We build farm machinery, and our contract planting customers can no longer find drivers for the short spring season.
We want a driverless ride-on rice transplanter that also lays fertiliser in the same pass.

1. Plant six rows 300 mm apart. Plant spacing along the row adjustable from 130 to 220 mm, planting depth from 25 to 40 mm.
2. Work at up to 1.4 m/s.
3. Take standard seedling mats of 280 x 580 x 25 mm, 6 kg each when wet, and carry at least twelve.
4. Carry 80 litres of granular fertiliser and place up to 400 kg/ha under the mud, 50 mm beside each row.
5. Work in mud up to 200 mm deep over a firm hardpan. Climb a 1 in 5 field ramp fully loaded. For turns and field banks, everything that plants must rise at least 400 mm above the hardpan.
6. Follow a satellite-guided line within 50 mm. The guidance antennas have 5/8-11 UNC studs. Electrics are 12 V.
7. Seat one attendant of 90 kg, who can load mats and take over driving by hand.
8. Stop within 1.5 m from working speed when a button on the machine or in the hand is pressed, or when control fails. Then hold on the ramp with the engine off.
9. Run six hours between refuellings.
10. Fit a trailer and shed space 3.9 m long, 2.5 m wide and 2.9 m high. Weigh no more than 1,050 kg with six mats aboard.
11. We expect to sell 200 a year, at a middle price for this class.
12. We have our own fabrication, machining and paint shops, and the usual outside suppliers of castings, forgings, gears, plastics, rubber, hydraulics and electronics.

## Design

**What the mud and the ramp ask**

I take the machine at about 940 kg with six mats. Six more mats, some 95 kg of fertiliser and the attendant bring it to 1,160 kg, or 11.4 kN. The 1 in 5 ramp needs 2.2 kN, and rolling at 8% of the weight adds 0.9 kN: 3.1 kN of pull. Deep mud at a quarter of the weight needs 2.8 kN.

At 1.4 m/s and 130 mm spacing, each row needs 10.8 plants a second.

**Diesel in front, planter behind**

Batteries lose on mass. Six hours at an estimated 6.6 kW is 40 kWh, or 265 kg at 150 Wh/kg. That replaces about 115 kg of engine, radiator and fuel, and takes the machine past 1,050 kg before any motors. I use a bought 14.7 kW diesel and a tank of about 22 litres.

The planter, estimated at 210 kg, hangs about 0.9 m behind the rear axle. The 93 kg engine therefore sits 0.5 m ahead of the front axle; under the seat it would balance far less. The two 40 x 80 x 5 rails carry roughly 200 kg out there: 980 N m over two sections of 21,200 mm³ gives 23 MPa against a yield of 355, which leaves room for shocks; the fatigue of the welds is still to be worked out.

**Wheels between the rows, axles above the mud**

With rows at 150, 450 and 750 mm from the centre line, wheels at 600 mm run midway between two rows. Both axles lie 545 mm above the hardpan. A straight front axle with universal joints would put its tube and differential at wheel height, 324 mm, across the whole width. Instead, bevel gears pass the drive down the kingpins, and only the knuckles hang low, at 324 - 84 = 240 mm.

The wheel stands 140 mm outboard of its kingpin, so its pull tries to steer it. The kingpin shaft carries half the wheel's torque, equal to the pull times 162 mm. With the lower crown gear inboard the two oppose, and a lever of 22 mm is left. Outboard they would add to 302 mm.

A quarter of the laden weight on one front wheel, 2.85 kN at 94 mm from the bearing, bends the 25 mm shaft with 175 MPa; drive torque comes on top. Hence 42CrMo4. That it lasts isn't shown: its fatigue at the bearing, with torque and shocks, must be calculated before release. At the rear, drop gears of 18 and 89 teeth turn the wheels and spare the axle's bevel pair. The rear axle rolls 3° each way to keep four wheels on the ground.

**One bevel pair, seven places**

The same 15:30 pair serves the front differential, both ends of each kingpin, the rear axle and the planter. Four bevel cases and three swivel cases a machine make 800 and 600 iron castings a year, which suits sand moulds. The cases part along both their axes, so the round bodies draw freely, and their faces carry stock for machining.

**Pull, speed and stopping**

The hydrostat's 15 cm³ at 210 bar gives 50 N m. Through 44:1, less losses, that is 1,950 N m at the rear wheels' radius: 4.1 kN at peak and 3.2 kN rated. At 1.6 m/s the engine turns at about 3,400 rpm with the hydrostat at half ratio.

The brake is applied by springs and released by oil. Its 180 N m through 14.7:1 holds 5.6 kN, against 2.2 kN on the ramp. Stop buttons, the radio stop and a 0.2 s watchdog all open one relay. The engine then stops, the hydrostat springs to neutral and the brake closes. One welded contact would keep all of this from happening, so before release a second relay must go in series, and the controller must check both before each start.

**Steering by motor or by hand**

A hollow-shaft motor under the hand wheel gives 10 N m, or 105 N m after the 10.5:1 gear. Two wheels in mud may need 300 N m or more, so the bought gear has a hydraulic booster. At 100 rpm, 2.1 turns from lock to lock take 1.3 s.

**Planting ten times a second**

A single crank arm would have to stroke 650 times a minute. A rotary case with two arms turns at 323 rpm for the same work. The claw must point about 22° down at the mat and over 70° down in the mud. Eccentric gears would do this but need special cutting. I use round gears of 18 teeth, with a slot in each planet driving a crank offset by 6 mm on a 10 mm throw, which swings the arm 37° each way. Split idlers with a spring take up backlash.

In the mud a cam releases a push rod. Its spring falls from 40 to 15 N over 20 mm, so a polyurethane buffer absorbs 0.55 J. The claws are hardenable stainless, slotted to take up wear.

The planting drive comes off the gearbox behind the hydrostat, so spacing follows travel and not engine speed. Six ratios from 0.6 to 1.36 give 251 to 111 mm. Each chain case has a 40 N m safety clutch. All three at once load the planter's input with 120 / 2 = 60 N m, well inside the cardan shaft's 150. The tray's feed comes on top, and its load in a jam has yet to be found; the feed has no safety clutch, and must get one if the shaft can't carry that load. A single-revolution clutch parks the claws clear of the mats and above the floats' soles.

**A tray that does not rock the planter**

The tray shuttles 280 mm, one mat's width, in 20 picks of 14 mm. With mats it weighs about 60 kg, and 140 mm off centre it tips the planter about its roll pivot with 82 N m. Two springs on the guide rod, 0.49 m above the roll pivot, must answer with 168 N, so each needs about 0.6 N/mm.

Parallel links lift the planter level. At 90 bar the 50 mm cylinder gives 17.7 kN on a lever of at least 154 mm: 2,700 N m. With a second mat in each lane the planter needs (210 + 72) x 9.81 x 0.6 = 1,660, and hitch and links add some 150.

**Fertiliser by air**

The hoses must run level for up to half a metre before they drop to the planter, and granules would lie there under gravity alone. So fluted rolls meter each row and a blower carries the granules. One roll delivers 34 cm³ a turn, or 22.7 cm³/s at 40 rpm. Over 0.42 m² a second that is 540 l/ha, about 510 kg/ha at 0.95 kg/l.

**Processes for 200 a year**

- Frame: sawn tube and laser-cut plate, mostly S355, welded and coated.
- Gearbox, chain cases and rotary cases: sand-cast aluminium. At 1,200 rotary cases a year a die would be hard to repay.
- Hoppers, tank, floats and bonnet: rotationally moulded HDPE.
- Floor, hood, shelves and tray lanes: vacuum-formed ASA, with draft and rounded edges.
- Meter housings: injection moulded, because chute and chamber need close bores; 1,200 a year.
- Bought: engine, hydrostat, brake, steering gear and motor, cylinder, bearings, cardan shaft and guidance.

**Wiring, assembly and service**

The controller sits in a sealed box under the seat cowl, nearly 1 m above the hardpan. The loom runs under the decks.

Gearbox and axles are built first and the frame is lowered on to them. Engine, steering, lift, wheels and decks follow, then the planter as one unit, the applicators, racks, cables and hoses. Four thumb screws free the hood over the engine's service hatch. The propeller shaft's coupling slides back, so the gearbox opens with the axle in place.

**Check against the brief**

1. Rows: met, 300 mm. Spacing: met, 111 to 251 mm. Depth: claw tips reach about 21 to 50 mm below the floats' soles; planted depth to be tested.
2. Speed: the drive reaches 1.6 m/s; clean planting at 323 rpm to be tested.
3. Mats: met, six in the tray and six on shelves.
4. Fertiliser: capacity met, about 100 litres. The openers stand 50 mm beside the rows and reach 40 mm deep. Rate met by sum, to be calibrated.
5. Mud: met, 240 mm clearance. Ramp: to be tested, since 3.1 kN nearly uses the 3.2 kN continuous rating and only the 4.1 kN peak gives a margin; so is balance with the planter raised. By estimate the front wheels stay loaded: about the rear wheels, planter and twelve mats tip back with 282 kg x 0.9 m and the slope with 1,160 kg x 0.9 m x 0.2, or 463 kg m in all, while the 200 kg in front and the 125 kg front axle alone hold with 200 x 1.7 + 125 x 1.2 = 490. That 6% rests on estimated weights, so the load on the front wheels must be weighed on the ramp with two mats in each lane. Lift: met, the opener tips rise to 525 mm.
6. Line within 50 mm: to be tested. Studs and 12 V: met.
7. Attendant: seat, hand wheel, speed lever and brake pedal are provided. Loading mats: the shelves lie 320 to 1,040 mm above the floor, but the reach from the deck to the tray is to be tried with a wet mat. The seat's bolts stand 60 and 210 mm ahead of the last deck bearer, so the 2 mm deck's stiffness there is to be tested. Before release, a third deck bearer must carry the deck close to the front bolts. The model still lacks both this bearer and the second relay in the stop circuit.
8. Stopping: about 0.7 m by sum, with 0.2 s of delay and then a quarter g; to be tested. Holding: met by sum.
9. Six hours: met by sum. At 270 g/kWh, 22 litres last six hours at 11 kW, against the estimated 6.6 kW.
10. Size: met, 3.50 x 2.23 x 2.62 m. Mass: estimated at 936 kg, to be weighed.
11. Price: not costed. Some 400 different pieces weigh on it. A costed parts list must be set against this class's middle price before release.
12. Shops and suppliers: met, the processes above are theirs.

Trade-offs I accept:
- Without side clutches in the rear axle, the turning centre lies about 1.5 m from the centre line, with 45° of lock on the inner wheel and 33° on the outer. The next pass needs 0.9 m, so the machine must loop or reverse.
- Rows cannot be switched off in pairs for a narrow last pass.
- The balance springs suit six full mats; as these run out the planter leans the other way, with up to 36 x 9.81 x 0.14 = 49 N m, and a second mat in each lane leaves as much uncorrected. What this does to the outer rows' depth stays open; if it is too much, the springs' correction must be made to follow the mats' weight as they run out.
- With the steering motor at full draw the electrics take about 57 A against the alternator's 40 A, and the battery must cover the bursts. The mean draw over six hours has to be summed to show that it can.
Still open: clearances at the ends of steering, tray and axle travel need working out in the model, then checking on the first machine.

design.py (build123d, millimetres) builds the pieces and their assembly, and ends with product, the parts list, where each made piece names the folder of its shop programs. Part 1 of 8:

FILE: design.py
"""Driverless six-row riding rice transplanter with a side-deep fertiliser applicator.

x points forward, y to the left and z up from the hardpan; the origin lies under the rear wheels' axis.
"""
import math
from bisect import bisect
from collections import defaultdict
from contextlib import contextmanager
from functools import cache
from itertools import accumulate

from build123d import *


# Outlines and hole patterns are lists of (x, y) or (x, y, corner radius).
def polar(radius, angle, centre=(0, 0)):
    return centre[0] + radius * math.cos(math.radians(angle)), centre[1] + radius * math.sin(math.radians(angle))


def bolt_circle(d, count=4, start=45, centre=(0, 0)):
    return [polar(d / 2, start + k * 360 / count, centre) for k in range(count)]


def level(points, z):
    return [(x, y, z) for x, y in points]


def both_sides(points):
    """A half outline or hole pattern and its mirror image across y = 0."""
    return [*[(x, -y, *r) for x, y, *r in points], *[p for p in points[::-1] if p[1]]]


def oblong(x0, x1, y0, y1, radius=0):
    return [(x0, y0, radius), (x1, y0, radius), (x1, y1, radius), (x0, y1, radius)]


# ---------------------------------------------------------------- Sizes

AHEAD, LEFT, UP = Vector(1, 0, 0), Vector(0, 1, 0), Vector(0, 0, 1)
SIDES = (-1, 1)
SIDE = {-1: "right", 1: "left"}

# Materials and finishes
S235, S355, DC01, C45 = "mild steel S235", "structural steel S355", "steel DC01", "steel C45"
SHAFT_STEEL, GROUND_BAR, GEAR_STEEL, STAINLESS = "alloy steel 42CrMo4", "hardened shaft steel", "case-hardening steel 16MnCr5", "stainless steel 304"
IRON, CAST_ALLOY, BAR_ALLOY, PROFILE_ALLOY, SHEET_ALLOY = "cast iron", "aluminium A356", "aluminium 6061-T6", "aluminium 6063-T6", "aluminium 5052-H32"
BLACK, CREAM, WHITE, GREY, OCHRE = "#202226 paint", "#ece3cb paint", "#e6e7e2 paint", "#85898a paint", "#6b5636 paint"
RED, NAVY, IVORY, CHARCOAL = "#c4202c plastic", "#27365c plastic", "#efeadb plastic", "#26292f plastic"
CASE_GREY, ZINC = "#3b3e43 paint", "zinc steel"

# Fasteners: pitch, clearance hole, spanner size, hexagon head's height, key size
THREAD = {3: (0.5, 3.4, 5.5, 2, 2.5), 4: (0.7, 4.5, 7, 2.8, 3), 5: (0.8, 5.5, 8, 3.5, 4), 6: (1, 6.6, 10, 4, 5),
          8: (1.25, 9, 13, 5.3, 6), 10: (1.5, 11, 16, 6.4, 8), 12: (1.75, 13, 18, 7.5, 10), 16: (1.5, 17.5, 22, 10, 8)}
BOLT, CAP, BUTTON, GRUB, TAPPING = "ISO4017", "ISO4762", "ISO7380", "ISO4026", "TAPPING"
SCREW_NAME = {BOLT: "Bolt M", CAP: "Cap screw M", BUTTON: "Button screw M", GRUB: "Set screw M", TAPPING: "Tapping screw "}
TAPPER, PILOT, TAPPER_CLEAR = 6.3, 5, 7  # tapping screw, its pilot hole and its clearance hole
RIVET_HOLE = 9  # for an M6 rivet nut in a moulded wall
LEAD_IN, FROM_OUTSIDE = 0.5, 1500

# Running gear
WHEELBASE, HALF_TRACK, FRONT_R, REAR_R = 1200, 600, 324, 475
RIM, FRONT_RIM_R, REAR_RIM_R = (30, 3), 272, 425  # square tube and its wall; radii of its centre line
FRONT_TYRE = [(240, -26, 8), (285, -38, 10), (306, -30, 10), (306, 30, 10), (285, 38, 10), (240, 26, 8)]
REAR_TYRE = [(402, -21, 6), (440, -25, 8), (452, -14, 6), (452, 14, 6), (440, 25, 8), (402, 21, 6)]
FRONT_LUGS, REAR_LUGS, PADDLES, PADDLE_WIDTH = 18, 24, 12, 120
SPOKE, HUB_LENGTH, FRONT_HEX, REAR_HEX = (25, 4), 70, 30, 40
FRONT_HUB_D, REAR_HUB_D, FRONT_DISC_D, WHEEL_PLATE = 60, 70, 220, 6
SPOKE_ROOT = {FRONT_RIM_R: FRONT_HUB_D / 2, REAR_RIM_R: REAR_HUB_D / 2}  # each spoke is welded to hub, web and rim
FRONT_SPOKES, REAR_SPOKES = (172, 292, 52), (10, 100, 190, 280)  # degrees from ahead toward up
STAR_TIP, STAR_WAIST = 340, 135

# Decks
FLOOR_Z, FLOOR_X, FLOOR_DEPTH, FLOOR_WALL, DECK_HALF = 850, 815, 33, 3.8, 800
FLOOR_PLAN = both_sides([(0, DECK_HALF, 24), (500, DECK_HALF, 40), (560, 712, 40), (1000, 712, 60), (1165, 470, 40)])
BEARER_X, STEP_X, POST_FOOT_X, HOOP_X = 843, 1275, 1530, 1760  # cross members under the floor
FLOOR_SCREW_Y, FLOOR_MAT_X, GRATING_SHEET = 600, FLOOR_X + 70, 4
DECK_Z, DECK_SHEET, DECK_REAR, DECK_BEND, DECK_RADIUS, RISER_ANGLE, RISER = 1135, 2, 70, 765, 45, 76, 252
DECK_BEARERS_X, DECK_SCREW_Y, CHEEK_DEPTH = (100, 520), (400, 740), 58
SEAT_X, SEAT_BOLTS = 650, both_sides([(-70, 140), (80, 140)])
MAT, DECK_MAT, FORM_WALL, ROTO_WALL = 3, oblong(-105, 105, -260, 260, 15), 3, 4
COWL_PLAN, COWL_HEIGHT, COWL_BRIM = oblong(-112, 112, -225, 225, 55), 115, 22
COWL_SCREWS = both_sides([(-50, 237), (50, 237)])
CONTROLLER_AT, FUSE_BOX_AT, LOOM_HOLE = (-20, -85), (-20, 110), 40  # on the riser under the cowl
CONTROLLER_SCREWS = [(CONTROLLER_AT[0], CONTROLLER_AT[1] + s * 92) for s in SIDES]
FUSE_BOX_SCREWS = [(FUSE_BOX_AT[0], FUSE_BOX_AT[1] + s * 70) for s in SIDES]
RISER_GROMMETS = [(74, y) for y in (-135, -85, -35, 80, 140)]
IMU_X, IMU_SCREWS_Y, RADIO_X = 400, (-48, 48), 180  # inertial unit and radio stop behind the seat

# Bonnet: rows of height, right, left, rear, front, fullness (front, rear) and widest line
BONNET_X = 1700
BONNET_ROWS = [(-20, -296, 296, -208, 440, (2.8, 4.5), 50), (55, -303, 303, -215, 470, (2.8, 4.5), 50), (200, -298, 298, -235, 388, (2.8, 4.5), 20),
               (330, -283, 283, -298, 256, (3, 4.5), -30), (440, -262, 262, -320, 118, (3.2, 4.5), -90), (540, -238, 238, -317, 20, (3.4, 4.5), -125)]
BONNET_HEIGHT, BONNET_EDGES = 520, (16, 30)
STANDING = Plane((0, 0, 0), x_dir=(0, 0, 1), z_dir=(1, 0, 0))
ENGINE_BAY = oblong(-175, 320, -220, 220, 50)
BONNET_SCREWS = both_sides([(-65, 248), (85, 248)])  # between the engine's feet, so that a long key reaches them from below
LOUVRES = [[(5, 128, 6), (175, 104, 6), (152, 140, 6), (5, 158, 6)], [(5, 190, 6), (135, 168, 6), (112, 204, 6), (5, 220, 6)],
           [(-150, 140, 6), (-70, 128, 6), (-80, 160, 6), (-150, 168, 6)]]
HOOD_AT, HOOD_SLOPE, HOOD_SPAN, HOOD_GAP = (84, 0, 380), 35, (-40, 500), 5
LENS_AT, LENS_SLOPE, LENS_SPAN, LENS_GAP = (168, 0, 325), 53, (-20, 382), 1
# Under the hood lies a hatch to dipstick, filler caps and air cleaner; cooling air enters by the hood's and the chin's slots
HATCHES, LENS_WINDOWS = [oblong(0, 280, -150, 150, 20), oblong(320, 385, -110, 110, 20)], [oblong(-40, 160, -150, 150, 20), oblong(200, 265, -110, 110, 20)]
HOOD_SLOTS = [oblong(x, x + 22, *sorted((s * 10, s * half)), 10) for x, half in ((195, 145), (225, 145), (255, 145), (325, 105), (355, 105)) for s in SIDES]
CHIN_SLOTS = [[(s * y, z, 8) for y, z in ((15, 22), (195, 22), (125, 60), (15, 60))] for s in SIDES]
DASH_X, DASH_SCREWS = -190, both_sides([(70, 100)])
HEADLAMP_D, GROMMET_BORE, GROMMET_GRIP = 50, 43, 1  # behind the lens
BUMPER_X, BUMPER_Z, BUMPER_HEIGHT = 1985, 782, 130
BUMPER_PLAN, BUMPER_SCREWS_Y = both_sides([(0, 450, 36), (110, 400, 80), (195, 170, 300)]), (-230, -80, 80, 230)
SIGHT_ROD = (6, 0, 20, [(-15, 0, 0), (218, 0, 0), (218, 0, 255), (185, 0, 335), (-295, 0, 630)])  # diameter, wall, bend radius, corners

# Steering column
COLUMN_FOOT, COLUMN_TILT = (1300, 0, 800), 11
COLUMN = Pos(COLUMN_FOOT) * Rot(0, -COLUMN_TILT, 0)
COLUMN_TUBE = (40, 5, 585)
SHROUD_X, SHROUD_WIDTH = 1350, 230
SHROUD_SIDE = [(-105, 0, 34), (125, 0, 34), (95, 235, 60), (10, 320, 50), (-165, 286, 34)]
SHROUD_SCREWS = both_sides([(25, 55)])

# Racks and gantry
RACK_Y, POST_X, POST_TOP, HOOP_TOP, RUNG_Z, GANTRY_Z, FOOT_Z = 740, 1425, 2540, 2208, 1685, 2490, 765
POST = (40, 2, 100, [(POST_FOOT_X - POST_X, 0, 0), (POST_FOOT_X - POST_X, 0, 160), (0, 0, 310), (0, 0, POST_TOP - FOOT_Z)])
HOOP = (28, 2, 70, [(0, 0, 0), (0, 0, HOOP_TOP - FOOT_Z), (POST_X - HOOP_X + 10, 0, HOOP_TOP - FOOT_Z)])
TIERS, SHELF_X, SHELF_Y = (1170, 1535, 1890), 1600, 925
SHELF_LENGTH, SHELF_WIDTH, SHELF_RIM, SHELF_HUMP, SHELF_WALL = 680, 320, 26, 14, 3.2
SHELF_ARM, SHELF_SCREW_Y = (20, 2, 310), (-90, 90)
ANTENNA_Y, ANTENNA_STUD = 800, 15.875  # 5/8-11 UNC survey thread
ANTENNA_SLEEVE, CABLE_STRAP_Z = (48.3, 3.6, 160), 1965
DISPLAY_Z, STOP_Z, POST_SCREWS, SOCKET_BOLT_Z, RECEIVER_SCREWS_Y = 1615, 1400, (-48, 48), 788, (-105, 105)

# Fertiliser hoppers: rows of height, rear, front, half width and corner radius
HOPPER_X, HOPPER_Y, HOPPER_Z = 235, 958, 1320
HOPPER_ROWS = [(0, -272, 255, 70, 30), (150, -285, 275, 108, 30), (165, -303, 303, 120, 34), (430, -306, 306, 122, 34)]
LID_PLAN, LID_HEIGHT = oblong(-313, 313, -128, 128, 40), 30
HOPPER_CREASE = (18, 6, 16)  # up the middle of each side: half width, depth, radius
GUARD_X, GUARD_Y, GUARD_TOP, GUARD_WIRE_Z = (-120, 585), (815, 1101), 1800, 1610
HANDRAIL_FEET = ((100, 1020), (GUARD_X[1], 1060), (795, 790))
HANDRAIL = (28, 3, 56, [(135, 0, 1020), (GUARD_X[0], 0, 1020), (GUARD_X[0], 0, GUARD_TOP), (GUARD_X[1], 0, GUARD_TOP), (GUARD_X[1], 0, 1020), (735, 0, 790), (825, 0, 790)])
HOPPER_GUARD = (28, 2, 56, [(GUARD_X[0], 0, 1270), (GUARD_X[0], 0, GUARD_TOP), (GUARD_X[1], 0, GUARD_TOP), (GUARD_X[1], 0, 1270)])
GUARD_TIES_Z, GUARD_TIE, GUARD_WIRE = (1308, 1700), (18, 3), 8
METERS = ((-190, 58), (105, 94), (185, 130))  # one to a row: its x, and how far its duct reaches outward
TRAY_SHEET, METER_HALF, METER_WALL, ROLL_D, ROLL_Z, METER_SHAFT, FLUTE = 3, 32.5, 3.5, 50, -42, 12, (11, 52)
DUCT, DUCT_Z, DUCT_TAIL, SPOUT, AIR_TUBE, AIR_TUBE_Y, AIR_TUBE_SPAN = (28, 1.5, 42), -125, 75, 22.3, (50, 3), 85, (-240, 235)
METER_PIN, HUB_PIN_X = (3, 30), -7
METER_MOTOR_X, METER_MOTOR_SCREWS = 255, both_sides([(22, 26)])
THROAT, METER_SCREWS = (50, 36), both_sides([(0, 48)])

# Standard parts: bearings (bore, outside, width, inner ring), keys by shaft (width, height, depth in the shaft)
BEARINGS = {6901: (12, 24, 6, 15.8), 6004: (20, 42, 12, 27), 3005: (25, 47, 16, 34.6), 6205: (25, 52, 15, 33.6), 6207: (35, 72, 17, 46.8), 6905: (25, 42, 9, 30.4)}
KEYS, KEY_LENGTH, SEAL_WIDTH, PRESS = {20: (6, 6, 3.5), 25: (8, 7, 4), 35: (10, 8, 5)}, 20, 7, 0.04
O_RING, GREASE_THREAD = 2.65, 6
PRESSURE_ANGLE, BACKLASH = 20, 0.08  # backlash as a share of the module
DRAFT, STOCK, DOWEL = 2, 2, (6, 16)  # castings: draft, machining stock, dowel

# One bevel stage serves the differential, the rear axle, both ends of each kingpin and the planter
BEVEL_MODULE, BEVEL_TEETH, BEVEL_FACE = 3.5, (15, 30), 18
BARREL_BORE, BARREL_LAND, BARREL_D, BARREL_HALF, BARREL_FLANGE, CAP_SCREWS = 124, 16, 138, 50, 168, bolt_circle(148)
NECK_D, NECK_CORE, NECK_END, NECK_FACE, NECK_FLANGE, NECK_BOLTS = 70, 40, 145, 141, 130, bolt_circle(104)
PINION_SEAT, PINION_BACK, PINION_HEX, PINION_HUB, OUTER_BEARING, CROWN_BACK, CROWN_KEY = 50, 70, 20, 37, 118, 38, 27
CROWN_HUB, LONG_KEY, LIGHT_PRESS = 44, 63, 0.02  # the long keys carry a front wheel's torque with 80 MPa at the most
NECK_DOWEL, NECK_DOWELS = (12, 14), bolt_circle(104, 2, 0)  # diameter, depth in the neck's flange
THRUST_GROOVE = (55, 2.15, OUTER_BEARING + BEARINGS[6205][2])  # DIN 472: diameter, width, inner flank
JOURNAL, JOURNAL_LENGTH = NECK_D - 0.08, 55
CAP_FLANGE, SLEEVE_LENGTH, BUSH_D, BUSH_FLOOR, SPACER = 12, 78, 76, 22, (32, 3)

# Axles
AXLE_Z, KINGPIN_Y, AXLE_TUBE, TUBE_SEAT = 545, 460, (70, 5), (12, 5)
DROP_MODULE, DROP_TEETH, DROP_FACE, DROP_DEPTH, DROP_BOSS, DROP_Y = 3, (18, 89), 34, 48, 20, 478
DROP_CENTRES = DROP_MODULE * sum(DROP_TEETH) / 2
DROP_KEY, DROP_KEY_ANGLES = 36, (0, 180)  # two opposite keys, as long as the drop gear's hub allows
REAR_AXLE_X = math.sqrt(DROP_CENTRES ** 2 - (AXLE_Z - REAR_R) ** 2)
DROP_ROOM, DROP_WINDOW, DROP_CLAMP_HOLES = [(0, 0, 141), (DROP_CENTRES, 0, 62)], 64, bolt_circle(220, 6, 0)
DROP_EARS = [polar(156, 155), polar(156, 108), polar(156, 62), polar(77, 50, (DROP_CENTRES, 0))]
DROP_DOWELS = [polar(156, 180), polar(77, 0, (DROP_CENTRES, 0))]
WHEEL_SHAFT_FILLET = 2  # between the journal and the hexagon
KINGPIN_RISE, AXLE_ROLL = AXLE_Z - FRONT_R, 3
GEAR_FLOAT = 0.3  # over the kingpin's lower circlip, so that the wheel's load does not pass through the shaft
THRUST_FACE = KINGPIN_RISE - NECK_END - BARREL_HALF - BUSH_FLOOR  # the swivel bush's floor, on which the neck's end bears
CIRCLIP_GROOVE, KINGPIN_TOP = (23.9, 1.3), KINGPIN_RISE + CROWN_BACK + BEARINGS[6205][2]  # DIN 471: diameter, width
KINGPIN_GROOVES = [(*CIRCLIP_GROOVE, flank) for flank in (KINGPIN_RISE - CROWN_BACK - GEAR_FLOAT, KINGPIN_TOP + CIRCLIP_GROOVE[1])]  # with their upper flanks
TOWER_Y, BRIDGE_SHEET, BRIDGE_LEG, BRIDGE_LIP, BRIDGE_BOLTS = 262, 6, 40, 30, (-28, 28)
CRADLE_WEB = 96  # behind the rear axle's centre
TRUNNION, TRUNNION_HEAD, TRUNNION_SLEEVE, TRUNNION_BUSH, TRUNNION_FLANGE, TRUNNION_BOSS = 35, (55, 6), (40, 30), (44, 30), (52, 2), (64, 38)  # diameters and lengths
TRUNNION_GAP, NIPPLE_BACK = TRUNNION_FLANGE[1] + 0.2, 20
WING_BOLTS, WING_EDGE = [(x, z) for x in (-110, 110) for z in (75, 155)], 20  # front axle to frame, from the axle's centre

# Main gearbox: shafts as (y, height above the output shafts)
GEAR_MODULE, GEAR_FACE, GEAR_PLANE = 3, 22, 26
FIRST_PAIR, FRONT_PAIR, REAR_PAIR, TAKE_OFF_PAIR = (18, 54), (32, 40), (29, 43), (54, 40)
COUNTER = polar(GEAR_MODULE * sum(REAR_PAIR) / 2, 70)
HST = polar(GEAR_MODULE * sum(FIRST_PAIR) / 2, 15, COUNTER)
TAKE_OFF = polar(GEAR_MODULE * sum(TAKE_OFF_PAIR) / 2, 180, COUNTER)
GEARBOX_ROOM = [(0, 0, 90), (*HST, 64), (*COUNTER, 90), (*TAKE_OFF, 69)]
GEARBOX_EARS = [polar(105, 225), polar(105, 315), polar(79, -40, HST), polar(79, 70, HST), polar(105, 97, COUNTER), polar(84, 120, TAKE_OFF), polar(84, 205, TAKE_OFF)]
GEARBOX_DOWELS = [polar(79, 0, HST), polar(84, 165, TAKE_OFF)]
GEARBOX_DEPTH, GEARBOX_FLOOR, GEARBOX_BOSS = 65, 56, 40
GEARBOX_X = WHEELBASE - NECK_FACE - GEARBOX_DEPTH
HST_BOLTS, BRAKE_BOLTS = bolt_circle(92), bolt_circle(96, 2, 0)
SUCTION, DRAIN, FILLER, PORT_BOSS, UNION_LENGTH = polar(64, -45), polar(64, -100), (-45, 150), 48, 40  # ports M16 x 1.5
OIL_PORTS = [SUCTION, HST, DRAIN, FILLER]  # the return lies opposite the hydrostat
TAKE_OFF_END, COUPLING_X, COUPLING = -50, 640, (55, 160, 80)  # the propeller shaft's coupling: diameter, length, gap between the shafts
HILL_BOX_X, HILL_BOX_HALF, HILL_STEP, HILL_SHAFT_END, HILL_BOLTS, COIL_ARM = -35, 30, 102, -115, (-12, 12), 60

# Frame: tubes as (width, height, wall); under the decks
RAIL, RAIL_Y, RAIL_Z, RAIL_SPAN = (40, 80, 5), 290, 776, (-30, BUMPER_X - 4)
RAIL_TOP, RAIL_FOOT, RAIL_IN, RAIL_OUT = RAIL_Z + RAIL[1] / 2, RAIL_Z - RAIL[1] / 2, RAIL_Y - RAIL[0] / 2, RAIL_Y + RAIL[0] / 2
BEARER, DECK_POST, CROSS_TUBE, POST_SOCKET, HOOP_SOCKET = (30, 30, 2), (40, 40, 2), (50, 50, 4), (45, 45, 2), (35, 35, 3)
PLATE, BEARER_TOP, BEARER_END = 8, DECK_Z - DECK_SHEET, 778
STEP, STEP_Y, STEP_SCREW_Y = (20, 2, 40, [(0, 0, 0), (0, 0, -283), (370, 0, -283), (STEP_X - BEARER_X, 0, -50), (STEP_X - BEARER_X, 0, 0)]), 785, (715, 755)
STEP_BRACE = (12, 0, 24, [(380, 10, -245), (380, -26, -245), (STEP_X - BEARER_X, -105, -50), (STEP_X - BEARER_X, -105, 0)])
STEP_STRAP, JOISTS_X, FRONT_JOISTS_X, FRONT_JOIST_END = 6, (987, 1131), (1402, 1645, 1860), 595
FOOTWELL_BAR, STRINGERS_Y = (30, 15, 2), (-180, -80, 80, 180)  # flat, so that the loom passes under them
HANGER_Y, PAD_PLATE, HANDRAIL_SLEEVE = DECK_HALF - DECK_SHEET - 1, 12, (16, 2.5)  # the face that the handrail bolts to
SIGHT_BOSS = (22, 11)
SIDE_SHELF_X, SIDE_SHELF_Z, SIDE_SHELF_WIDTH = 590, 670, 205
TANK_FOOT, TANK_LEAN, TANK_MOUTH = 95, 62, -128
TANK_SIDE, TANK_WIDTH, STRAP_SCREW_Z = [(-TANK_FOOT, 0, 50), (TANK_FOOT, 0, 50), (*polar(170, TANK_LEAN, (TANK_FOOT, 0)), 70), (175, 370, 36), (-195, 370, 36), (*polar(200, 180 - TANK_LEAN, (-TANK_FOOT, 0)), 120)], 202, (650, 1075)
TANK_Y = TANK_WIDTH / 2 - RAIL_OUT - SIDE_SHELF_WIDTH
BATTERY_BOLTS = [(-132, 0), (132, 0)]
PAN_X, PAN_Z, PAN_SCREWS_X = (1440, 1810), 538, (1500, 1900)
VALVE_AT, VALVE_BOLTS = (190, 870), [(-25, 0), (25, 0)]

# Engine and belt
ENGINE_X, CRANK_Z, BELT_X, PULLEYS, PULLEY_HALF, BELT_PITCH, BELT_TAKE_UP = 1450, 700, 1419, (100, 120), 17.5, 15, 20
ENGINE_FEET, MOUNT_HEIGHT = both_sides([(130, 225), (390, 225)]), 30
STAY_BUFFER, TAIL_PIPE = 10, (265, 165)
RADIATOR_X, RADIATOR_Z, RADIATOR, RADIATOR_BOLTS_Y = 1945, RAIL_FOOT + 36, (320, 310), (-110, 110)
BAFFLE, BAFFLE_EDGE = 25, [(6, 271, 0), (160, 271, 250), (265, 226, 150), (313, 134, 60)]  # height over the floor, half width
HST_LENGTH, TRUNNION_AT, HST_RATIO = 340, (91, 88, 0), 0.5  # output turns to an input turn at 1.6 m/s
BRAKE_LENGTH, BRAKE_CAM, BRAKE_VALVE = 40, 35, (20, 85)  # valve: half width, height over the shaft
ACTUATOR_FOOT, ACTUATOR_SCREWS, SPEED_LEVER, SPEED_STROKE = 29, [(-165, -29), (-105, 29)], 80, 40
PILLOW_HEIGHT, PILLOW_BOLTS = 36.5, (-28, 28)

# The rider's brake pedal, in x and z from its pin, and the speed lever on the shroud's side
PEDAL_AT, PEDAL_SWING, PEDAL_PAD, PAD_FACING, PAD_SHEET, PAD_BOLTS = (JOISTS_X[0], -205, RAIL_TOP - 35), 16, (178, 214), 130, 4, (20, 40)
PEDAL_EYE, PEDAL_SEAT, PEDAL_SPRING, BRAKE_EYE = (-125, -68), (BEARER_X - JOISTS_X[0], -55), (2, 24), (COUNTER[0] - PEDAL_AT[1], -60)
PEDAL_SLOT = oblong(1150, 1270, PEDAL_AT[1] - 10, PEDAL_AT[1] + 10, 9)
CONTROL_AT, CONTROL_SCREWS, CONTROL_DEPTH, HAND_LEVER, HAND_SWING, CABLE_STOP = (-60, 230), [(-42, -20), (42, -20)], 38, 310, 16, 80

# Steering, along the column from its plate
STEER_RATIO, PITMAN_RANGE, STEER_GEAR_LENGTH, STEER_GEAR_SCREWS = 10.5, 36, 300, bolt_circle(80)
PITMAN_Z, PITMAN_PLATE, PITMAN_HEX, PITMAN_BALLS, BALL_HALF = -336, 15, 26, both_sides([(-140, 22)]), 13
ARM_SHEET, ARM_BALL = 10, (-116, 20)  # the knuckle's ball: behind and inboard of the kingpin, for 45 and 33 degrees of lock
TUBE_FOOT, MOTOR_Z, HAND_WHEEL_Z, SWITCH_BOX_Z, COLLAR_D = 5, 590, 662, 395, 56
COLUMN_SCREWS = ((25, -1), (SWITCH_BOX_Z + 125, 1), (MOTOR_Z - 28, 1))  # height and side: they pin steering gear, switch pod and motor to the tube

# Lift linkage
LINK_LENGTH, LINK_DROP, LINK_Z, LINK_Y, LIFT_RANGE = 600, 15, (708, 908), 200, (-15, 41)  # the floats go from 46 to 609 mm above the hardpan
LINK, BOSS, PIN_BORE, LUG_GAP, LUG_REACH = (30, 50, 3), (30, 34), 16, 35, 35
ROD_PIN, CYLINDER, PISTON_AT = (440, -50), (60, 50, 28, 305), 109  # on the upper link; outside, bore, rod, length; 52 mm of stroke are left downward
MAST, ROLL_Z_PLANTER, ROLL_PIN = (70, 50, 4), 450, 30

# Planter: six rows at 300 mm. Its works lie under and behind the tray
ROW_PITCH, CASES_Y, MUD_Z = 300, (-600, 0, 600), 191
ROWS_Y = [y + s * ROW_PITCH / 2 for y in CASES_Y for s in SIDES]
CROSS_X, SHAFT_Z, ROTOR_X, ROTOR_Z, FEED_CASE_Y = -840, 352, -1145, 396, -170
BEAM, BEAM_HALF, PLANTER_ROLL, ROLL_STOP_Y = (60, 60, 4), 780, 5, 282
BEAM_X, BEAM_TOP = CROSS_X + NECK_FACE - BEAM[0] / 2, ROLL_Z_PLANTER + BEAM[1] / 2
ROLL_SPRING_Y, ROLL_SPRING, SPRING_SEAT_Z = 255, (4, 28), 435  # wire, outside
BALANCE_SPRING, BALANCE_COLLAR, BALANCE_EYE, BALANCE_BOLTS_Z = (3, 32, 440), (40, 15), (23, -1, 5), (700, 760)  # spring: wire, outside, fitted length; eye: width, from, to

# Chain cases: ISO 06B chain on 17 teeth; the pulling run is straight, and a sprung shoe bows the slack one
SPROCKET_TEETH, SPROCKET_R, CHAIN_HEIGHT, CHAIN_WIDTH, SLIDING = 17, 25.9, 8.2, 13, -0.04
CHAIN_HALF = math.hypot(CROSS_X - ROTOR_X, SHAFT_Z - ROTOR_Z) / 2
CHAIN_TILT = math.degrees(math.atan2(ROTOR_Z - SHAFT_Z, CROSS_X - ROTOR_X))
SHOE_R, SHOE_TOP, TENSIONER_PINS, TENSIONER_PIN = 100, -10, [(-33, -27), (33, -27)], 8
CHAIN_ROOM = [(-CHAIN_HALF, 0, 36), (CHAIN_HALF, 0, 36)]
CHAIN_EARS = [(-CHAIN_HALF - 49, 0), (-75, -49), (75, -49), (CHAIN_HALF + 49, 0), (75, 49), (-75, 49)]
CHAIN_FLOOR, ROTOR_BOSS, DRIVE_BOSS, HANGER_SCREWS, HANGER = 17, 48, 48, [(-32, 0), (32, 0)], 6

# Rotary cases. Each planet keeps its heading, and drives its arm through a slot and a crank whose shaft stands off its centre.
# That gives the swing of eccentric gears: the claw points 22 degrees down at the gate and 74 at the bottom, so it stands the plant up.
PLANET_MODULE, PLANET_TEETH, PLANET_FACE, GEAR_LEVEL, PLANET_BACKLASH = 2.5, 18, 14, -6, 0.03
SCISSOR_GAP, SCISSOR_HUB, SCISSOR_PIN, SCISSOR_PIN_AT, SCISSOR_SPRING = 3, 16, (3, 8), (11, 20), (4.5, 2.5)  # pin: radius, angle; spring: width, thickness
GEAR_STEP = PLANET_MODULE * PLANET_TEETH
CRANK, CRANK_OFFSET, CRANK_PIN, CRANK_ROLLER, CRANK_WEB, SLOT_FLOOR = 10, 6, 6, 10, (8, 14), 7.5
CRANK_SLOT = CRANK_ROLLER + 0.03
ARM_ORBIT, SLOT_HEADING, CLAW_HEADING = 2 * GEAR_STEP + CRANK_OFFSET, 210, -40  # headings: degrees from ahead toward up, in the middle of the swing
ROTARY_Y, ROTARY_FLOOR, ROTARY_DEPTH, LID_BOSS, ROTOR_HEX, ROTOR_POSE = 87, 15, 26, 39, 15, 100
ROTARY_ROOM, ROTARY_EARS = [(-2 * GEAR_STEP, 0, 28), (2 * GEAR_STEP, 0, 28)], both_sides([(-62, 38), (62, 38)])
SUN_HEX, SUN_SEAT, TAKE_LEVER, TAKE_SHEET, TAKE_SWING = 22, 22.04, 60, 6, 4  # turning the sun so far each way sets the claws' bite from 8 to 15 mm
TAKE_TURN = -CHAIN_TILT - (SLOT_HEADING - 90) % (360 / PLANET_TEETH)  # from a corner of the sun's hexagon to its lever
SEAL_BOSS, SUN_SEAL, SUN_RING, SUN_RING_SEAT = (26, 32), 35, 2, (25, 2.7)  # boss: radius, top; O-ring: cord, and its seat's diameter and depth
SEAL_PLATE, ARM_Y, ARM_WIDTH, ARM_HUB, ARM_PIN_Z, NOSE, NOSE_TOP, ROD_BORE = 8, 135, 31, (28, 42), 36.5, 92, 14, 11
ARM_OUTLINE = both_sides([(-46, 26, 10), (-10, 37.5, 40), (15, 37.5, 30), (60, NOSE_TOP, 20), (NOSE, NOSE_TOP, 1)])
ARM_POCKET, ARM_CHANNEL, ARM_SCREWS = (66, 21.3), (-42, 76, 11), both_sides([(-36, 19), (37, 17)])  # channel: rear, front, half width
ROD_LEVEL, SPRING_RIB = ROW_PITCH / 2 - ARM_Y, oblong(7, 12, -7.5, 7.5, 1)
# The cam holds the push rod back from before the gate until the claw is in the mud; there the rod drops off its step, and the spring fires it
CAM_R, PUSH_STROKE, CAM_REST, CAM_FIRES, CAM_SPIGOT, CAM_FOOT, CAM_TOP, CAM_PIN = 8.5, 20, 40, 294, 6, 9.5, 17.5, 3  # it fires with the case at this angle
CAM_RELIEF = 3.5  # the fired tappet lies on its buffer with its pin this far off the cam
CAM_LIFT = PUSH_STROKE + CAM_RELIEF
TAPPET, TAPPET_WINDOW, TAPPET_HEIGHT, TAPPET_PIN = oblong(-21, 66, -10.6, 10.6, 4.5), oblong(-9.5, 54, -7.6, 7.6, 2.6), 12, 6  # as fired, from the arm's axis
PUSH_STEM, ROD_TAIL, ROD_GUIDE, WIPER, FORK_SHEET, PUSH_SPRING = 6, 38, 16, 4, 5, (1.2, 12)
PIN_GRIP, TAPPET_PIN_X = 0.03, -CAM_R - CAM_RELIEF - TAPPET_PIN / 2
TAPPET_BORE, TAPPET_PIN_BORE, CRANK_BORE = PUSH_STEM - PIN_GRIP, TAPPET_PIN - PIN_GRIP, CRANK_PIN - PIN_GRIP
CLAW_REACH, CLAW_SHEET, CLAW_LAND, CLAW_BEVEL, CLAW_SCREWS, CLAW_SLOT = 140, 2.5, 0.3, 15, both_sides([(NOSE - 8, 10)]), 4  # the slots take up wear

# Planting clutch: its shaft turns once to each pick, and it parks the rotary cases level, with all claws out of the mats and 65 mm or more above the floats' soles
ROTOR_PARK, TRIP_CAM, TRIP_X, TRIP_PIN, TRIP_STROKE = 0, (30, 38), 57, 10, 9  # cam: radii of drum and tooth
CLUTCH_R, SOLENOID, CLUTCH_SOCKET, CLUTCH_SCREWS_Y = 44, (36, 90), (TRIP_X, -62, 18), (-14, 14)  # solenoid: diameter, reach
ROTOR_RATIO = DROP_TEETH[1] / DROP_TEETH[0] * REAR_PAIR[1] / REAR_PAIR[0] * TAKE_OFF_PAIR[0] / TAKE_OFF_PAIR[1]  # turns to one of the rear wheels

# Tray, in its own coordinates: u up the slope from the gate, y, and w toward the seedlings
GATE_AT, TRAY_SLOPE, TRAY_STROKE, TRAY_HALF, SIDE_SHEET = (-965, 0, 433), 56, 280, 900, 6
LANE_SPAN, LANE_RADIUS, LANE_ARC, LANE_RIB = (30, 745), 900, 26, 38
TRAY_BAR, TRAY_BARS_U, MAT_HOOPS_U = (25, 25, 2.5), (46, 345, 725), (135, 725)
LANE_SCREW, LANE_SCREW_HEAD, LANE_PILOT, LANE_SCREWS_Y = (4.2, 13), 8.4, 3.5, (-110, 110)
ROLLERS_U, ROLLER_W, ROLLER, ROLLER_ROD, BELT_Y, BELT = (125, 275), -24, (40, 2.5, 2 * TRAY_HALF - 0.8), 12, (-65, 65), (5, 80)
ROLLER_BEARERS_Y, BEARER_SHEET, BEARER_TAIL = (-600, 0, 600), 10, 8  # under the lanes' ribs
BOARD = [(-62, 48, 10), (12, 23, 20), (56, -19, 40), (200, -40, 200), (725, -34, 900), (965, -62, 900), (1190, -112, 12), (1077, 24, 80), (805, 56, 1200)]
BOARD_DEPTH, BOARD_SCREWS = 26, [(180, -14), (425, -14), (645, -14)]
MAT_HOOP = (10, 0, 20, [(0, -TRAY_HALF - 1, 40), (0, -TRAY_HALF - 1, 175), (0, TRAY_HALF + 1, 175), (0, TRAY_HALF + 1, 40)])
MAT_STAY = (6, 0, 12, [(MAT_HOOPS_U[0] - 8, 45, 175), (MAT_HOOPS_U[0] - 8, 0, 175), (MAT_HOOPS_U[0] - 8, 0, 125), (30, 0, 36),
                       (MAT_HOOPS_U[1] - 70, 0, 36), (MAT_HOOPS_U[1] - 8, 0, 90), (MAT_HOOPS_U[1] - 8, 0, 175), (MAT_HOOPS_U[1] - 8, 45, 175)])
MAT_STAY_Y = (-75, 75)  # two rods to a lane lie between the leaves, 7 mm over the soil
RAIL_WALL, RAIL_SHELF, OVERTRAVEL = 28.5, -33, 2
WEAR_PAD, WEAR_PADS_Y, PAD_SCREWS = (20, 160, 5), (-660, 0, 660), both_sides([(0, 60)])
RAIL_HALF = TRAY_HALF + TRAY_STROKE / 2 + 10
LIP_FOOT, LIP_HEIGHT, LIP_LEAN = -5.5, 22, 24  # the lip leans as the claws' path does, so that they bite as deep into the roots as into the soil
LIP_TOP = LIP_FOOT + LIP_HEIGHT * math.tan(math.radians(LIP_LEAN))
GUIDE_RAIL = [(LIP_TOP - 4, LIP_HEIGHT), (LIP_FOOT - 4, 0), (LIP_FOOT - 4, -4), (RAIL_WALL - 4, -4), (RAIL_WALL - 4, RAIL_SHELF - 4), (90, RAIL_SHELF - 4), (90, RAIL_SHELF), (RAIL_WALL, RAIL_SHELF), (RAIL_WALL, 0),
              (LIP_FOOT, 0), (LIP_TOP, LIP_HEIGHT)]
GATE, RAIL_BRACKETS_Y, RAIL_SCREW_U = (20, 20), (300, 748), 76  # gate: width, reach up the ledge
STAY_Y, STAY_SLOPE, STAY_REACH, GUIDE_ROD, SLIDE_BLOCK, SLIDE_BOLTS = 725 - OVERTRAVEL, 70, 490, 20, 20, (-45, -80)
FEED_SCREW_AT, FEED_NUT_Y, FEED_SPAN, FEED_LEAD, FEED_CHAIN_Y = (-785, 529), 280, 185, 28, 500  # 20 picks a stroke
FEED_NUT_SCREWS, BRACKET, BRACKET_BOLTS = [(30, 18), (55, 18)], 20, (-14, 14)
BRACKET_SHOULDER, FEED_COUPLING_Y, FEED_COUPLING, FEED_SHAFT, FEED_SHAFT_BEARING = 36, 42, (42, 60), 20, -470
# At each end of the tray's stroke the freewheel's lever comes in line with a finger on the feed shaft, which kicks it once between two picks
FEED_LEVER_Y, FEED_LEVER, FEED_TAIL, FEED_REST, FEED_SWING, FREEWHEEL_HALF = -300, (64, 6), (44, 5), -50, 30, 6  # lever and tail: length, half width; the lever's heading in the tray
FEED_FINGER, FEED_CAM_HUB, FEED_CAM_SHEET, FEED_CAM_PIN, FEED_CAM_REACH, FEED_KICK = (38, 5), 32, 12, 4, 134, 180  # the fingers point at the roller with the rotary cases at this angle
FEED_CAMS_Y = [FEED_LEVER_Y - FREEWHEEL_HALF / 2 + s * FEED_CAM_REACH for s in SIDES]
FEED_STOP, FEED_SETTING, FEED_STOP_Y = (ROLLERS_U[0] + 41, ROLLER_W - 10), 6.5, FEED_LEVER_Y + FREEWHEEL_HALF + 1  # moving the stop so far each way sets the feed from 8 to 15 mm

# Floats, guards and markers
PIPE_AT, DEPTH_PIPE, DEPTH_RANGE, DEPTH_CLAMP = (-745, 285), (35, 4), (0, 11), 60
FLOAT_PIVOT, FLOAT_TOP, FLOAT_WIDTH, FLOAT_ARM_Y, FLOAT_GRIP, FLOAT_SWING = (-895, 246), -27, 400, 76, 9.8, (-7, 15)  # clear of the mud a float hangs nose down
FLOAT_SOLE, FLOAT_NOSE = MUD_Z - FLOAT_PIVOT[1], -8
FLOAT_SIDE = [(-60, FLOAT_SOLE, 13), (215, FLOAT_SOLE, 200), (322, FLOAT_NOSE - 27, 13), (322, FLOAT_NOSE, 13), (248, FLOAT_NOSE, 60), (195, FLOAT_TOP, 80), (-60, FLOAT_TOP, 13)]
FLOAT_SCREWS, OPENER_SCREWS, OPENERS = both_sides([(0, 50)]), both_sides([(275, 55)]), both_sides([(344, 100)])  # openers: 50 mm beside the rows
OPENER, OPENER_MOUTH, PIPE_PLATE_SCREWS = (32, 2), FLOAT_SOLE - FLOAT_NOSE - 25, [(-10, 95), (22, 107)]
END_GUARD = (25, 3, 60, [(0, 0, 0), (0, 305, 0), (-450, 305, 0), (-450, 165, 0)])
END_GUARD_DIP, SHIELD_Y = 9, 740
# A marker's arm lies across the planter. For steering by hand it is pulled out to the next pass's middle, turned down and clamped
MARKER_ARM = (12, 0, 30, [(0, -1040, 0), (0, 0, 0), (150, 0, 0), (253, 135, 0)])
MARKER_Y, MARKER_LINES, MARKER_STOWED, MARKER_TRAVEL, MARKER_TURN = 800, [(27, -51), (49, -51)], 12, 880, 45  # lines: from the middle of the beam's front face
MARKER_SLEEVE, MARKER_SLEEVE_Y, MARKER_CLAMP = (28, 100), 655, 45
MARKER_PIN_Y = MARKER_SLEEVE_Y - 2 - MARKER_TRAVEL - MARKER_Y

# Controller, in a sealed box under the seat cowl
BOARD_SIZE, BOARD_HOLE, BOARD_HOLES, BOARD_Z, PLUG_X = (76, 130, 1.6), 3.2, both_sides([(-32, 59), (32, 59)]), 9, 32
PLUGS_Y = (-43, 0, 41)
BOX, BOX_LID_SCREWS, SOCKET_Z, SOCKET = (100, 160, 45), both_sides([(-43, 73), (43, 73)]), 19, 10
LOW_LOOM_Z, LOOM_Z = 802, 825  # cables run under the joists, and then between the steering plate and the footwell's bars


# ---------------------------------------------------------------- Features that many pieces share

PIECES = {}


def listed(**entry):
    """Enters the piece that a make_ function builds in the parts list."""
    def enter(make):
        PIECES[make.__name__.removeprefix("make_").replace("_", " ").capitalize()] = entry if "bought" in entry else {"folder": make.__name__.removeprefix("make_"), **entry}
        return cache(make)
    return enter


def made(material, finish, **more):
    return listed(material=material, finish=finish, **more)


def bought(name, finish=None, grams=None, **more):
    return listed(bought=name, **({"finish": finish, "grams": grams} if finish else {}), **more)


def female(d, mouths, along, depth):
    """The tapped holes of a bought unit."""
    return [{"male": False, "d": d, "pitch": THREAD[d][0], "from": tuple(Vector(p)), "to": tuple(Vector(p) + along * depth)} for p in mouths]


def male(d, length):
    return [{"male": True, "d": d, "pitch": THREAD[d][0], "from": (0, 0, 0), "to": (0, 0, -length)}]


def at(origin, z=UP, x=None):
    """The place whose own z and x point these ways."""
    z = Vector(z).normalized()
    x = Vector(x) if x is not None else LEFT if abs(z.X) > 0.9 else AHEAD
    return Location(Plane(Vector(origin), x - z * x.dot(z), z))


def upright(x, y, z):
    """The place of a side plate: its outline stands in x and z, its thickness runs to the right."""
    return at((x, y, z), -LEFT)


def spot(place, *point):
    return (place * Pos(*point)).position


def heading(place, way=UP):
    return spot(place, *way) - place.position


def corner(before, tip, after, radius):
    """Start, middle and end of the arc that rounds a corner."""
    a, b = (before - tip).normalized(), (after - tip).normalized()
    half = math.radians(a.get_angle(b)) / 2
    return tip + a * (radius / math.tan(half)), tip + (a + b).normalized() * (radius / math.sin(half) - radius), tip + b * (radius / math.tan(half))


def chain_of(corners, closed):
    """Straights between corners, each of which is a point or the three points of an arc."""
    edges = []
    for this, following in zip(corners, corners[1:] + corners[:closed]):
        if len(this) == 3:
            edges.append(Edge.make_three_point_arc(*this))
        if (this[-1] - following[0]).length > 1e-6:
            edges.append(Edge.make_line(this[-1], following[0]))
    return Wire(edges)


def outline(points, plane=Plane.XY):
    """A face through corners (x, y) or (x, y, radius)."""
    tips = [Vector(p[0], p[1]) for p in points]
    face = Face(chain_of([corner(tips[k - 1], tips[k], tips[(k + 1) % len(tips)], p[2]) if len(p) > 2 and p[2] else (tips[k],) for k, p in enumerate(points)], True))
    return plane * (face if face.normal_at().Z > 0 else -face)


def inset(points, by):
    """An anticlockwise outline of rounded corners, moved inward."""
    moved = []
    for k, (x, y, radius) in enumerate(points):
        tip = Vector(x, y)
        a, b = (tip - Vector(*points[k - 1][:2])).normalized(), (Vector(*points[(k + 1) % len(points)][:2]) - tip).normalized()
        tip += UP.cross(a + b) * (by / (1 + a.dot(b)))
        moved.append((tip.X, tip.Y, radius and radius - by * math.copysign(1, a.cross(b).Z)))
    return moved


def wrapped(circles, grow=0, z=0):
    """The face inside a band laid anticlockwise round circles (x, y, radius); a negative radius presses on the band from outside."""
    rounds = [(Vector(x, y, z), r + grow) for x, y, r in circles]
    normals = []
    for (a, ra), (b, rb) in zip(rounds, rounds[1:] + rounds[:1]):
        normals.append((b - a).normalized().rotate(Axis.Z, -math.degrees(math.acos((ra - rb) / (b - a).length))))
    arcs = []
    for k, (centre, r) in enumerate(rounds):
        turn = math.degrees(math.atan2(normals[k - 1].cross(normals[k]).Z, normals[k - 1].dot(normals[k]))) % math.copysign(360, r)
        arcs.append([centre + normals[k - 1].rotate(Axis.Z, turn * share) * r for share in (0, 0.5, 1)])
    return Face(chain_of(arcs, True))


def route(points, radius):
    """The centre line of a bent tube."""
    tips = [Vector(p) for p in points]
    return chain_of([(tips[0],), *[corner(*tips[k - 1:k + 2], radius) for k in range(1, len(tips) - 1)], (tips[-1],)], False)


def hexagon(flats, z=0):
    return outline(bolt_circle(flats / math.cos(math.pi / 6), 6, 0), Plane.XY.offset(z))


def rod(start, along, d, length, mode=Mode.ADD):
    add(Solid.make_cylinder(d / 2, length, Plane(Vector(start), z_dir=along)), mode=mode)


def block(x0, x1, y0, y1, z0, z1, radius=0, mode=Mode.ADD):
    extrude(outline(oblong(x0, x1, y0, y1, radius), Plane.XY.offset(z0)), z1 - z0, mode=mode)


def drill(mouths, along, d, depth):
    add([Solid.make_cylinder(d / 2, depth, Plane(Vector(p), z_dir=along)) for p in mouths], mode=Mode.SUBTRACT)


def tap(mouths, along, d, depth):
    """Blind tapped holes: the thread, and the core hole three pitches deeper."""
    drill(mouths, along, d, depth)
    drill(mouths, along, round(d - THREAD[d][0] + 0.01, 1), depth + 3 * THREAD[d][0])


def clear(d):
    return THREAD[d][1]


def spin(profile, mode=Mode.ADD):
    """Revolves an outline of (radius, z) about z."""
    revolve(outline(profile, Plane.XZ), Axis.Z, mode=mode)


def socket(foot, along, d=16):
    """A sealed socket on a unit's face, keyed by its flat; the lead's plug latches in it."""
    r = d / 3
    rod(Vector(foot) - along * 2, along, d, SOCKET + 2)
    extrude(outline([(-r, -r, 1), (r, -r, 1), (r, r, 0.9 * r), (-r, r, 0.9 * r)], Plane(at(foot, along))), SOCKET, mode=Mode.SUBTRACT)


def stepped(outside, inside=(), start=0):
    """A turned body from steps (diameter, up to z), outside and inside, with a lead-in on every edge that stands out."""
    def side(steps, out):
        points, z0 = [], start
        for k, (d, z1) in enumerate(steps):
            first = k == 0 or out * (d - steps[k - 1][0]) > 2 * LEAD_IN
            last = k == len(steps) - 1 or out * (d - steps[k + 1][0]) > 2 * LEAD_IN
            points += [(d / 2 - out * LEAD_IN, z0), (d / 2, z0 + LEAD_IN)] if first else [(d / 2, z0)]
            points += [(d / 2, z1 - LEAD_IN), (d / 2 - out * LEAD_IN, z1)] if last else [(d / 2, z1)]
            z0 = z1
        return points
    spin(side(outside, 1) + (side(inside, -1)[::-1] if inside else [(0, outside[-1][1]), (0, start)]))


def box_tube(width, height, wall, x0, x1):
    """Rectangular tube along x, width along y."""
    extrude(outline(oblong(-width / 2, width / 2, -height / 2, height / 2, 1.5 * wall), Plane.YZ.offset(x0)), x1 - x0)
    extrude(outline(oblong(wall - width / 2, width / 2 - wall, wall - height / 2, height / 2 - wall, 0.5 * wall), Plane.YZ.offset(x0)), x1 - x0, mode=Mode.SUBTRACT)


def round_tube(d, wall, length, start=0):
    rod((0, 0, start), UP, d, length)
    drill([(0, 0, start)], UP, d - 2 * wall, length)


def bent_tube(d, wall, radius, points):
    path = route(points, radius)
    with BuildSketch(Plane(Vector(points[0]), z_dir=Vector(points[1]) - Vector(points[0]))) as ring:
        Circle(d / 2)
        if wall:
            Circle(d / 2 - wall, mode=Mode.SUBTRACT)
    sweep(ring.sketch, path)


def plate(points, thickness, *holes):
    """A flat blank on z = 0, with holes given as (diameter, centres)."""
    extrude(outline(points), thickness)
    for d, centres in holes:
        drill(level(centres, 0), UP, d, thickness)


def flange(a, b, thickness, radius, leg, angle=90):
    """Folds a flange up (down, if the angle is negative) from the blank's edge a to b; the blank lies left of that edge. Gives the plane of the leg's underside, x along the leg."""
    a, b = Vector(*a), Vector(*b)
    edge = (b - a).normalized()
    hinge = Axis(a + UP * (thickness + radius if angle > 0 else -radius), edge * -math.copysign(1, angle))
    cut = Face(Wire.make_polygon([a, b, b + UP * thickness, a + UP * thickness]))
    revolve(cut, hinge, abs(angle))
    way, normal = (v.rotate(Axis((0, 0, 0), hinge.direction), abs(angle)) for v in (edge.cross(UP), UP))
    if leg:
        extrude(cut.rotate(hinge, abs(angle)), leg, dir=way)
    return Plane(hinge.position + (b - a) / 2 + normal * (a - hinge.position).Z, way, normal)


def drafted(points, height, draft, radius, z=0, trim=0):
    """A solid that narrows upward from an outline, with its top edge rounded; as a tool it runs on below by `trim`."""
    with BuildPart() as solid:
        loft([outline(inset(points, rise * math.tan(math.radians(draft))), Plane.XY.offset(z + rise)) for rise in (-trim, height)], ruled=True)
        fillet(solid.edges().group_by(Axis.Z)[-1], radius)
    return solid.part


def pillow(points, depth, radius, wall=0):
    """An outline made solid, depth / 2 to each side, with rounded edges; with wall, the room inside it."""
    with BuildPart() as solid:
        extrude(outline(inset(points, wall)), depth / 2 - wall, both=True)
        rims = solid.edges().group_by(Axis.Z)
        fillet(rims[0] + rims[-1], radius - wall)
    return solid.part

def station(x, y0, y1, z0, z1, n, mid, slope, side):
    """The outline across X at x: y0 to y1 wide at height mid, z0 to z1 high. n: 2 an ellipse, 3 full, 6 nearly square; (above, below) if they differ. Both halves lean in from mid by slope, the draft."""
    y, half, edges = (y0 + y1) / 2, (y1 - y0) / 2, []
    for high, power in zip((z1 - mid, z0 - mid), n if isinstance(n, tuple) else (n, n)):
        if abs(high) < 1e-6:
            edges.append(Edge.make_line((x, y1, mid), (x, y0, mid)))
            continue
        lean = min(slope * abs(high), 0.6 * half)
        turns = [k * math.pi / 400 for k in range(401)]
        rise = [abs(math.sin(t)) ** (2 / power) if 0 < k < 400 else 0 for k, t in enumerate(turns)]
        fine = [Vector(x, y + (half - lean * r) * math.copysign(abs(math.cos(t)) ** (2 / power), math.cos(t)), mid + high * r) for t, r in zip(turns, rise)]
        run = [0, *accumulate((b - a).length for a, b in zip(fine, fine[1:]))]
        spots = [(bisect(run, s := run[-1] * k / 12) - 1, s) for k in range(1, 12)]
        points = [fine[0], *(fine[i] + (fine[i + 1] - fine[i]) * ((s - run[i]) / (run[i + 1] - run[i])) for i, s in spots), fine[-1]]
        ways = [Vector(0, -lean, way * high).normalized() * (run[-1] / 12) for way in (1, -1)]
        edges.append(Edge.make_spline(points, ways, parameters=list(range(13)), scale=False))
    return Wire([edges[side < 0], Edge.make_line((x, y0, mid), (x, y1, mid))] if side else edges)


def rounded(s, depth, how):
    """Rows that close the end s over depth: a "dome", a barrel about "y" or "z" (which narrows at its tip, for draft), or "flat" with an edge of that radius."""
    x, y0, y1, z0, z1, n, mid = s
    y, out = (y0 + y1) / 2, []
    for f in (0.12, 0.2, 0.3, 0.4, 0.5, 0.6, 0.7, 0.8, 0.87, 0.93, 0.97, 0.99, 1):
        fy, fz = {"dome": (f, f), "y": (1, f), "z": (f, 1 - (1 - f) ** 4 * 1.3), "flat": (1, 1)}[how]
        edge = abs(depth) * (1 - f) * (how == "flat")
        out.append((x + depth * (1 - math.sqrt(1 - f * f)), y + (y0 - y) * fy + edge, y + (y1 - y) * fy - edge, mid + (z0 - mid) * fz + edge, mid + (z1 - mid) * fz - edge, n, mid))
    return out


def even(rows):
    """Rows at even steps, on curves that pass through the given ones and never overshoot them: a loft through uneven sections bulges."""
    flat = [(*r[:5], *(r[5] if isinstance(r[5], tuple) else (r[5], r[5])), r[6]) for r in rows]
    steps = [math.hypot(b[0] - a[0], max(abs(v - u) for u, v in zip(a[1:5], b[1:5]))) for a, b in zip(flat, flat[1:])]
    rates = [[(v - u) / h for u, v in zip(a, b)] for a, b, h in zip(flat, flat[1:], steps)]
    slopes = [rates[0], *([2 * p * q / (p + q) if p * q > 0 else 0 for p, q in zip(a, b)] for a, b in zip(rates, rates[1:])), rates[-1]]
    out, count = [], min(max(round(sum(steps) / 15), 20), 40)
    for i in range(count):
        s, k = i * sum(steps) / (count - 1), 0
        while k < len(steps) - 1 and s > steps[k]:
            s, k = s - steps[k], k + 1
        t, h = s / steps[k], steps[k]
        r = [(1 + 2 * t) * (1 - t) ** 2 * a + t * (1 - t) ** 2 * h * p + t * t * (3 - 2 * t) * b + t * t * (t - 1) * h * q for a, b, p, q in zip(flat[k], flat[k + 1], slopes[k], slopes[k + 1])]
        out.append((*r[:5], (r[5], r[6]), r[7]))
    return out


def laid(rows, wall, start, end, past):
    rows = [(*r[:5], r[5] if len(r) > 5 else 2.5, r[6] if len(r) > 6 else (r[3] + r[4]) / 2) for r in rows]
    if wall:
        slope = lambda k, i: (rows[min(k + 1, len(rows) - 1)][i] - rows[max(k - 1, 0)][i]) / (rows[min(k + 1, len(rows) - 1)][0] - rows[max(k - 1, 0)][0])
        rows = [(r[0], *(r[i] + wall * math.hypot(1, slope(k, i)) * (1 if i % 2 else -1) for i in range(1, 5)), *r[5:]) for k, r in enumerate(rows)]
    for way, how in ((1, start), (-1, end)):
        first, rest = (rows[0], rows[1:]) if way > 0 else (rows[-1], rows[-2::-1])
        first = (first[0] + way * (wall if how else -past * bool(wall)), *first[1:])
        rows = ((rounded(first, way * max(how[0] - wall, 1), how[1]) if how else [first]) + rest)[::way]
    return even(rows)


def sculpted(rows, wall=0.0, start=None, end=None, side=0, past=1.0, draft=1.5, at=Plane.XY):
    """A smooth solid along X through rows (x, y0, y1, z0, z1, n, mid); n and mid may be left off; mid = z0 (a flat bottom) is for solid bodies with square or dome ends only.
    start, end: (depth, "dome", "y", "z" or "flat") closes that end inside the first or last x, round or with an edge radius, and the next row lies further in than depth; None cuts it square and leaves it open.
    With wall: the room inside, which runs past an open end. side: 1 or -1 gives only what lies above or below mid; a room then reaches 1 past it, so that a half shell is the one less the other. at: where X, Y and Z lie."""
    rows = [(*r[:6], r[6] - side * bool(wall)) for r in laid(rows, wall, start, end, past)]
    near = [(rows[max(k - 1, 0)], rows[min(k + 1, len(rows) - 1)]) for k in range(len(rows))]
    steep = [min(math.hypot(1, max(abs(b[1] - a[1]), abs(b[2] - a[2])) / (b[0] - a[0])), 4) for a, b in near]
    return Solid.make_loft([at * station(*r, math.tan(math.radians(draft)) * s, side) for r, s in zip(rows, steep)])


def skinned(body, height, radii, wall):
    """A standing sculpted body, cut off at z = 0 and at height, with these radii at foot and top; all of it moved inward by one even wall."""
    rings = []
    for row in range(25):
        points = []
        for face in body.faces().filter_by(GeomType.BSPLINE):
            for k in range(18):
                outward = Vector(*tuple(face.normal_at(k / 18, row / 24))[:2])
                points.append(face.position_at(k / 18, row / 24) - outward * (wall / outward.length ** 2))
        rings.append(Wire([Edge.make_spline([Vector(p.X, p.Y, points[0].Z) for p in points[27:] + points[:27]], periodic=True, parameters=list(range(len(points) + 1)))]))
    with BuildPart() as skin:
        add(Solid.make_loft(rings))
        block(-1000, 1000, -1000, 1000, wall, height - wall, mode=Mode.INTERSECT)
        for end, radius in zip((0, -1), radii):
            fillet(skin.faces().filter_by(GeomType.PLANE).sort_by(Axis.Z)[end].edges(), radius - wall)
    return skin.part


# ---------------------------------------------------------------- Fasteners

@cache
def make_screw(standard, d, length):
    with BuildPart() as screw:
        if standard == TAPPING:
            spin([(0, -length), (0.1 * d, -length), (d / 2, 0.8 * d - length), (d / 2, 0), (0.95 * d, 0), (0.95 * d, 0.48 * d), (0.63 * d, 0.83 * d), (0, 0.83 * d)])
            with Locations((0, 0, 0.83 * d)):
                Box(0.9 * d, 0.2 * d, 0.9 * d, mode=Mode.SUBTRACT)
                Box(0.2 * d, 0.9 * d, 0.9 * d, mode=Mode.SUBTRACT)
        else:
            _, _, spanner, head, key = THREAD[d]
            spin([(0, -length), (d / 2 - 0.6, -length), (d / 2, 0.6 - length), (d / 2, 0), (0, 0)])
            if standard == BOLT:
                extrude(hexagon(spanner), head)
            elif standard == GRUB:
                extrude(hexagon(d / 2), -d / 2, mode=Mode.SUBTRACT)
            elif standard == CAP:
                rod((0, 0, 0), UP, 8.5 if d == 5 else spanner, d)
                extrude(hexagon(key, d), -0.55 * d, mode=Mode.SUBTRACT)
            else:
                rim = 0.875 * d if d > 5 else 0.95 * d
                spin([(0, 0), (rim, 0), (rim, 0.1 * d), (0.7 * d, 0.38 * d), (0.42 * d, 0.55 * d), (0, 0.55 * d)])
                extrude(hexagon(0.625 * d, 0.55 * d), -0.35 * d, mode=Mode.SUBTRACT)
    return screw.part


@bought("closed-end knurled rivet nut M6 for plastics, flush head", "stainless steel", 5, threads=female(6, [(0, 0, -5)], -UP, 13))
def make_rivet_nut():
    with BuildPart() as nut:
        stepped([(RIVET_HOLE, 0)], start=-20)
        drill([(0, 0, 0)], -UP, 6.4, 5)
        drill([(0, 0, 0)], -UP, 6, 18)
    return nut.part


@cache
def make_lock_nut(d):
    with BuildPart() as nut:
        extrude(hexagon(THREAD[d][2]), 0.85 * d)
        rod((0, 0, 0), UP, 0.9 * THREAD[d][2], 1.15 * d)
        drill([(0, 0, 0)], UP, d, 1.15 * d)
    return nut.part


# ---------------------------------------------------------------- Wheels

def rim(radius, hollow=True):
    side, wall = RIM
    with BuildPart() as ring:
        tube = oblong(radius - side / 2, radius + side / 2, -side / 2, side / 2, 1.5 * wall)
        spin(tube)
        if hollow:
            spin(inset(tube, wall), Mode.SUBTRACT)
    return ring.part


def spoke_length(rim_radius):
    return round(math.sqrt((rim_radius - RIM[0] / 2) ** 2 - (SPOKE[0] / 2) ** 2) - SPOKE_ROOT[rim_radius] - 0.05, 1)


def wheel_core(radius, spokes):
    """The room that rim and spokes take in the tyre."""
    with BuildPart() as core:
        add(rim(radius, hollow=False))
        for angle in spokes:
            rod(polar(SPOKE_ROOT[radius], angle), Vector(polar(1, angle)), SPOKE[0], radius - SPOKE_ROOT[radius] - 5)
    return core.part


@made(S235, BLACK)
def make_front_rim():
    return rim(FRONT_RIM_R)


@made(S235, OCHRE)
def make_rear_rim():
    return rim(REAR_RIM_R)


@made(S355, BLACK)
def make_front_spoke():
    with BuildPart() as spoke:
        round_tube(*SPOKE, spoke_length(FRONT_RIM_R))
    return spoke.part


@made(S355, OCHRE)
def make_rear_spoke():
    with BuildPart() as spoke:
        round_tube(*SPOKE, spoke_length(REAR_RIM_R))
    return spoke.part


@made("rubber NR", "black rubber")
def make_front_tyre():
    lug = [(280, -14, 2), (FRONT_R, -9, 3), (FRONT_R, 9, 3), (280, 14, 2)]
    with BuildPart() as tyre:
        spin(FRONT_TYRE)
        for side in SIDES:  # staggered lugs
            extrude([Rot(0, 0, (k + 0.25 + side / 4) * 360 / FRONT_LUGS) * outline(lug) for k in range(FRONT_LUGS)], side * 42)
        add(wheel_core(FRONT_RIM_R, FRONT_SPOKES), mode=Mode.SUBTRACT)
    return tyre.part
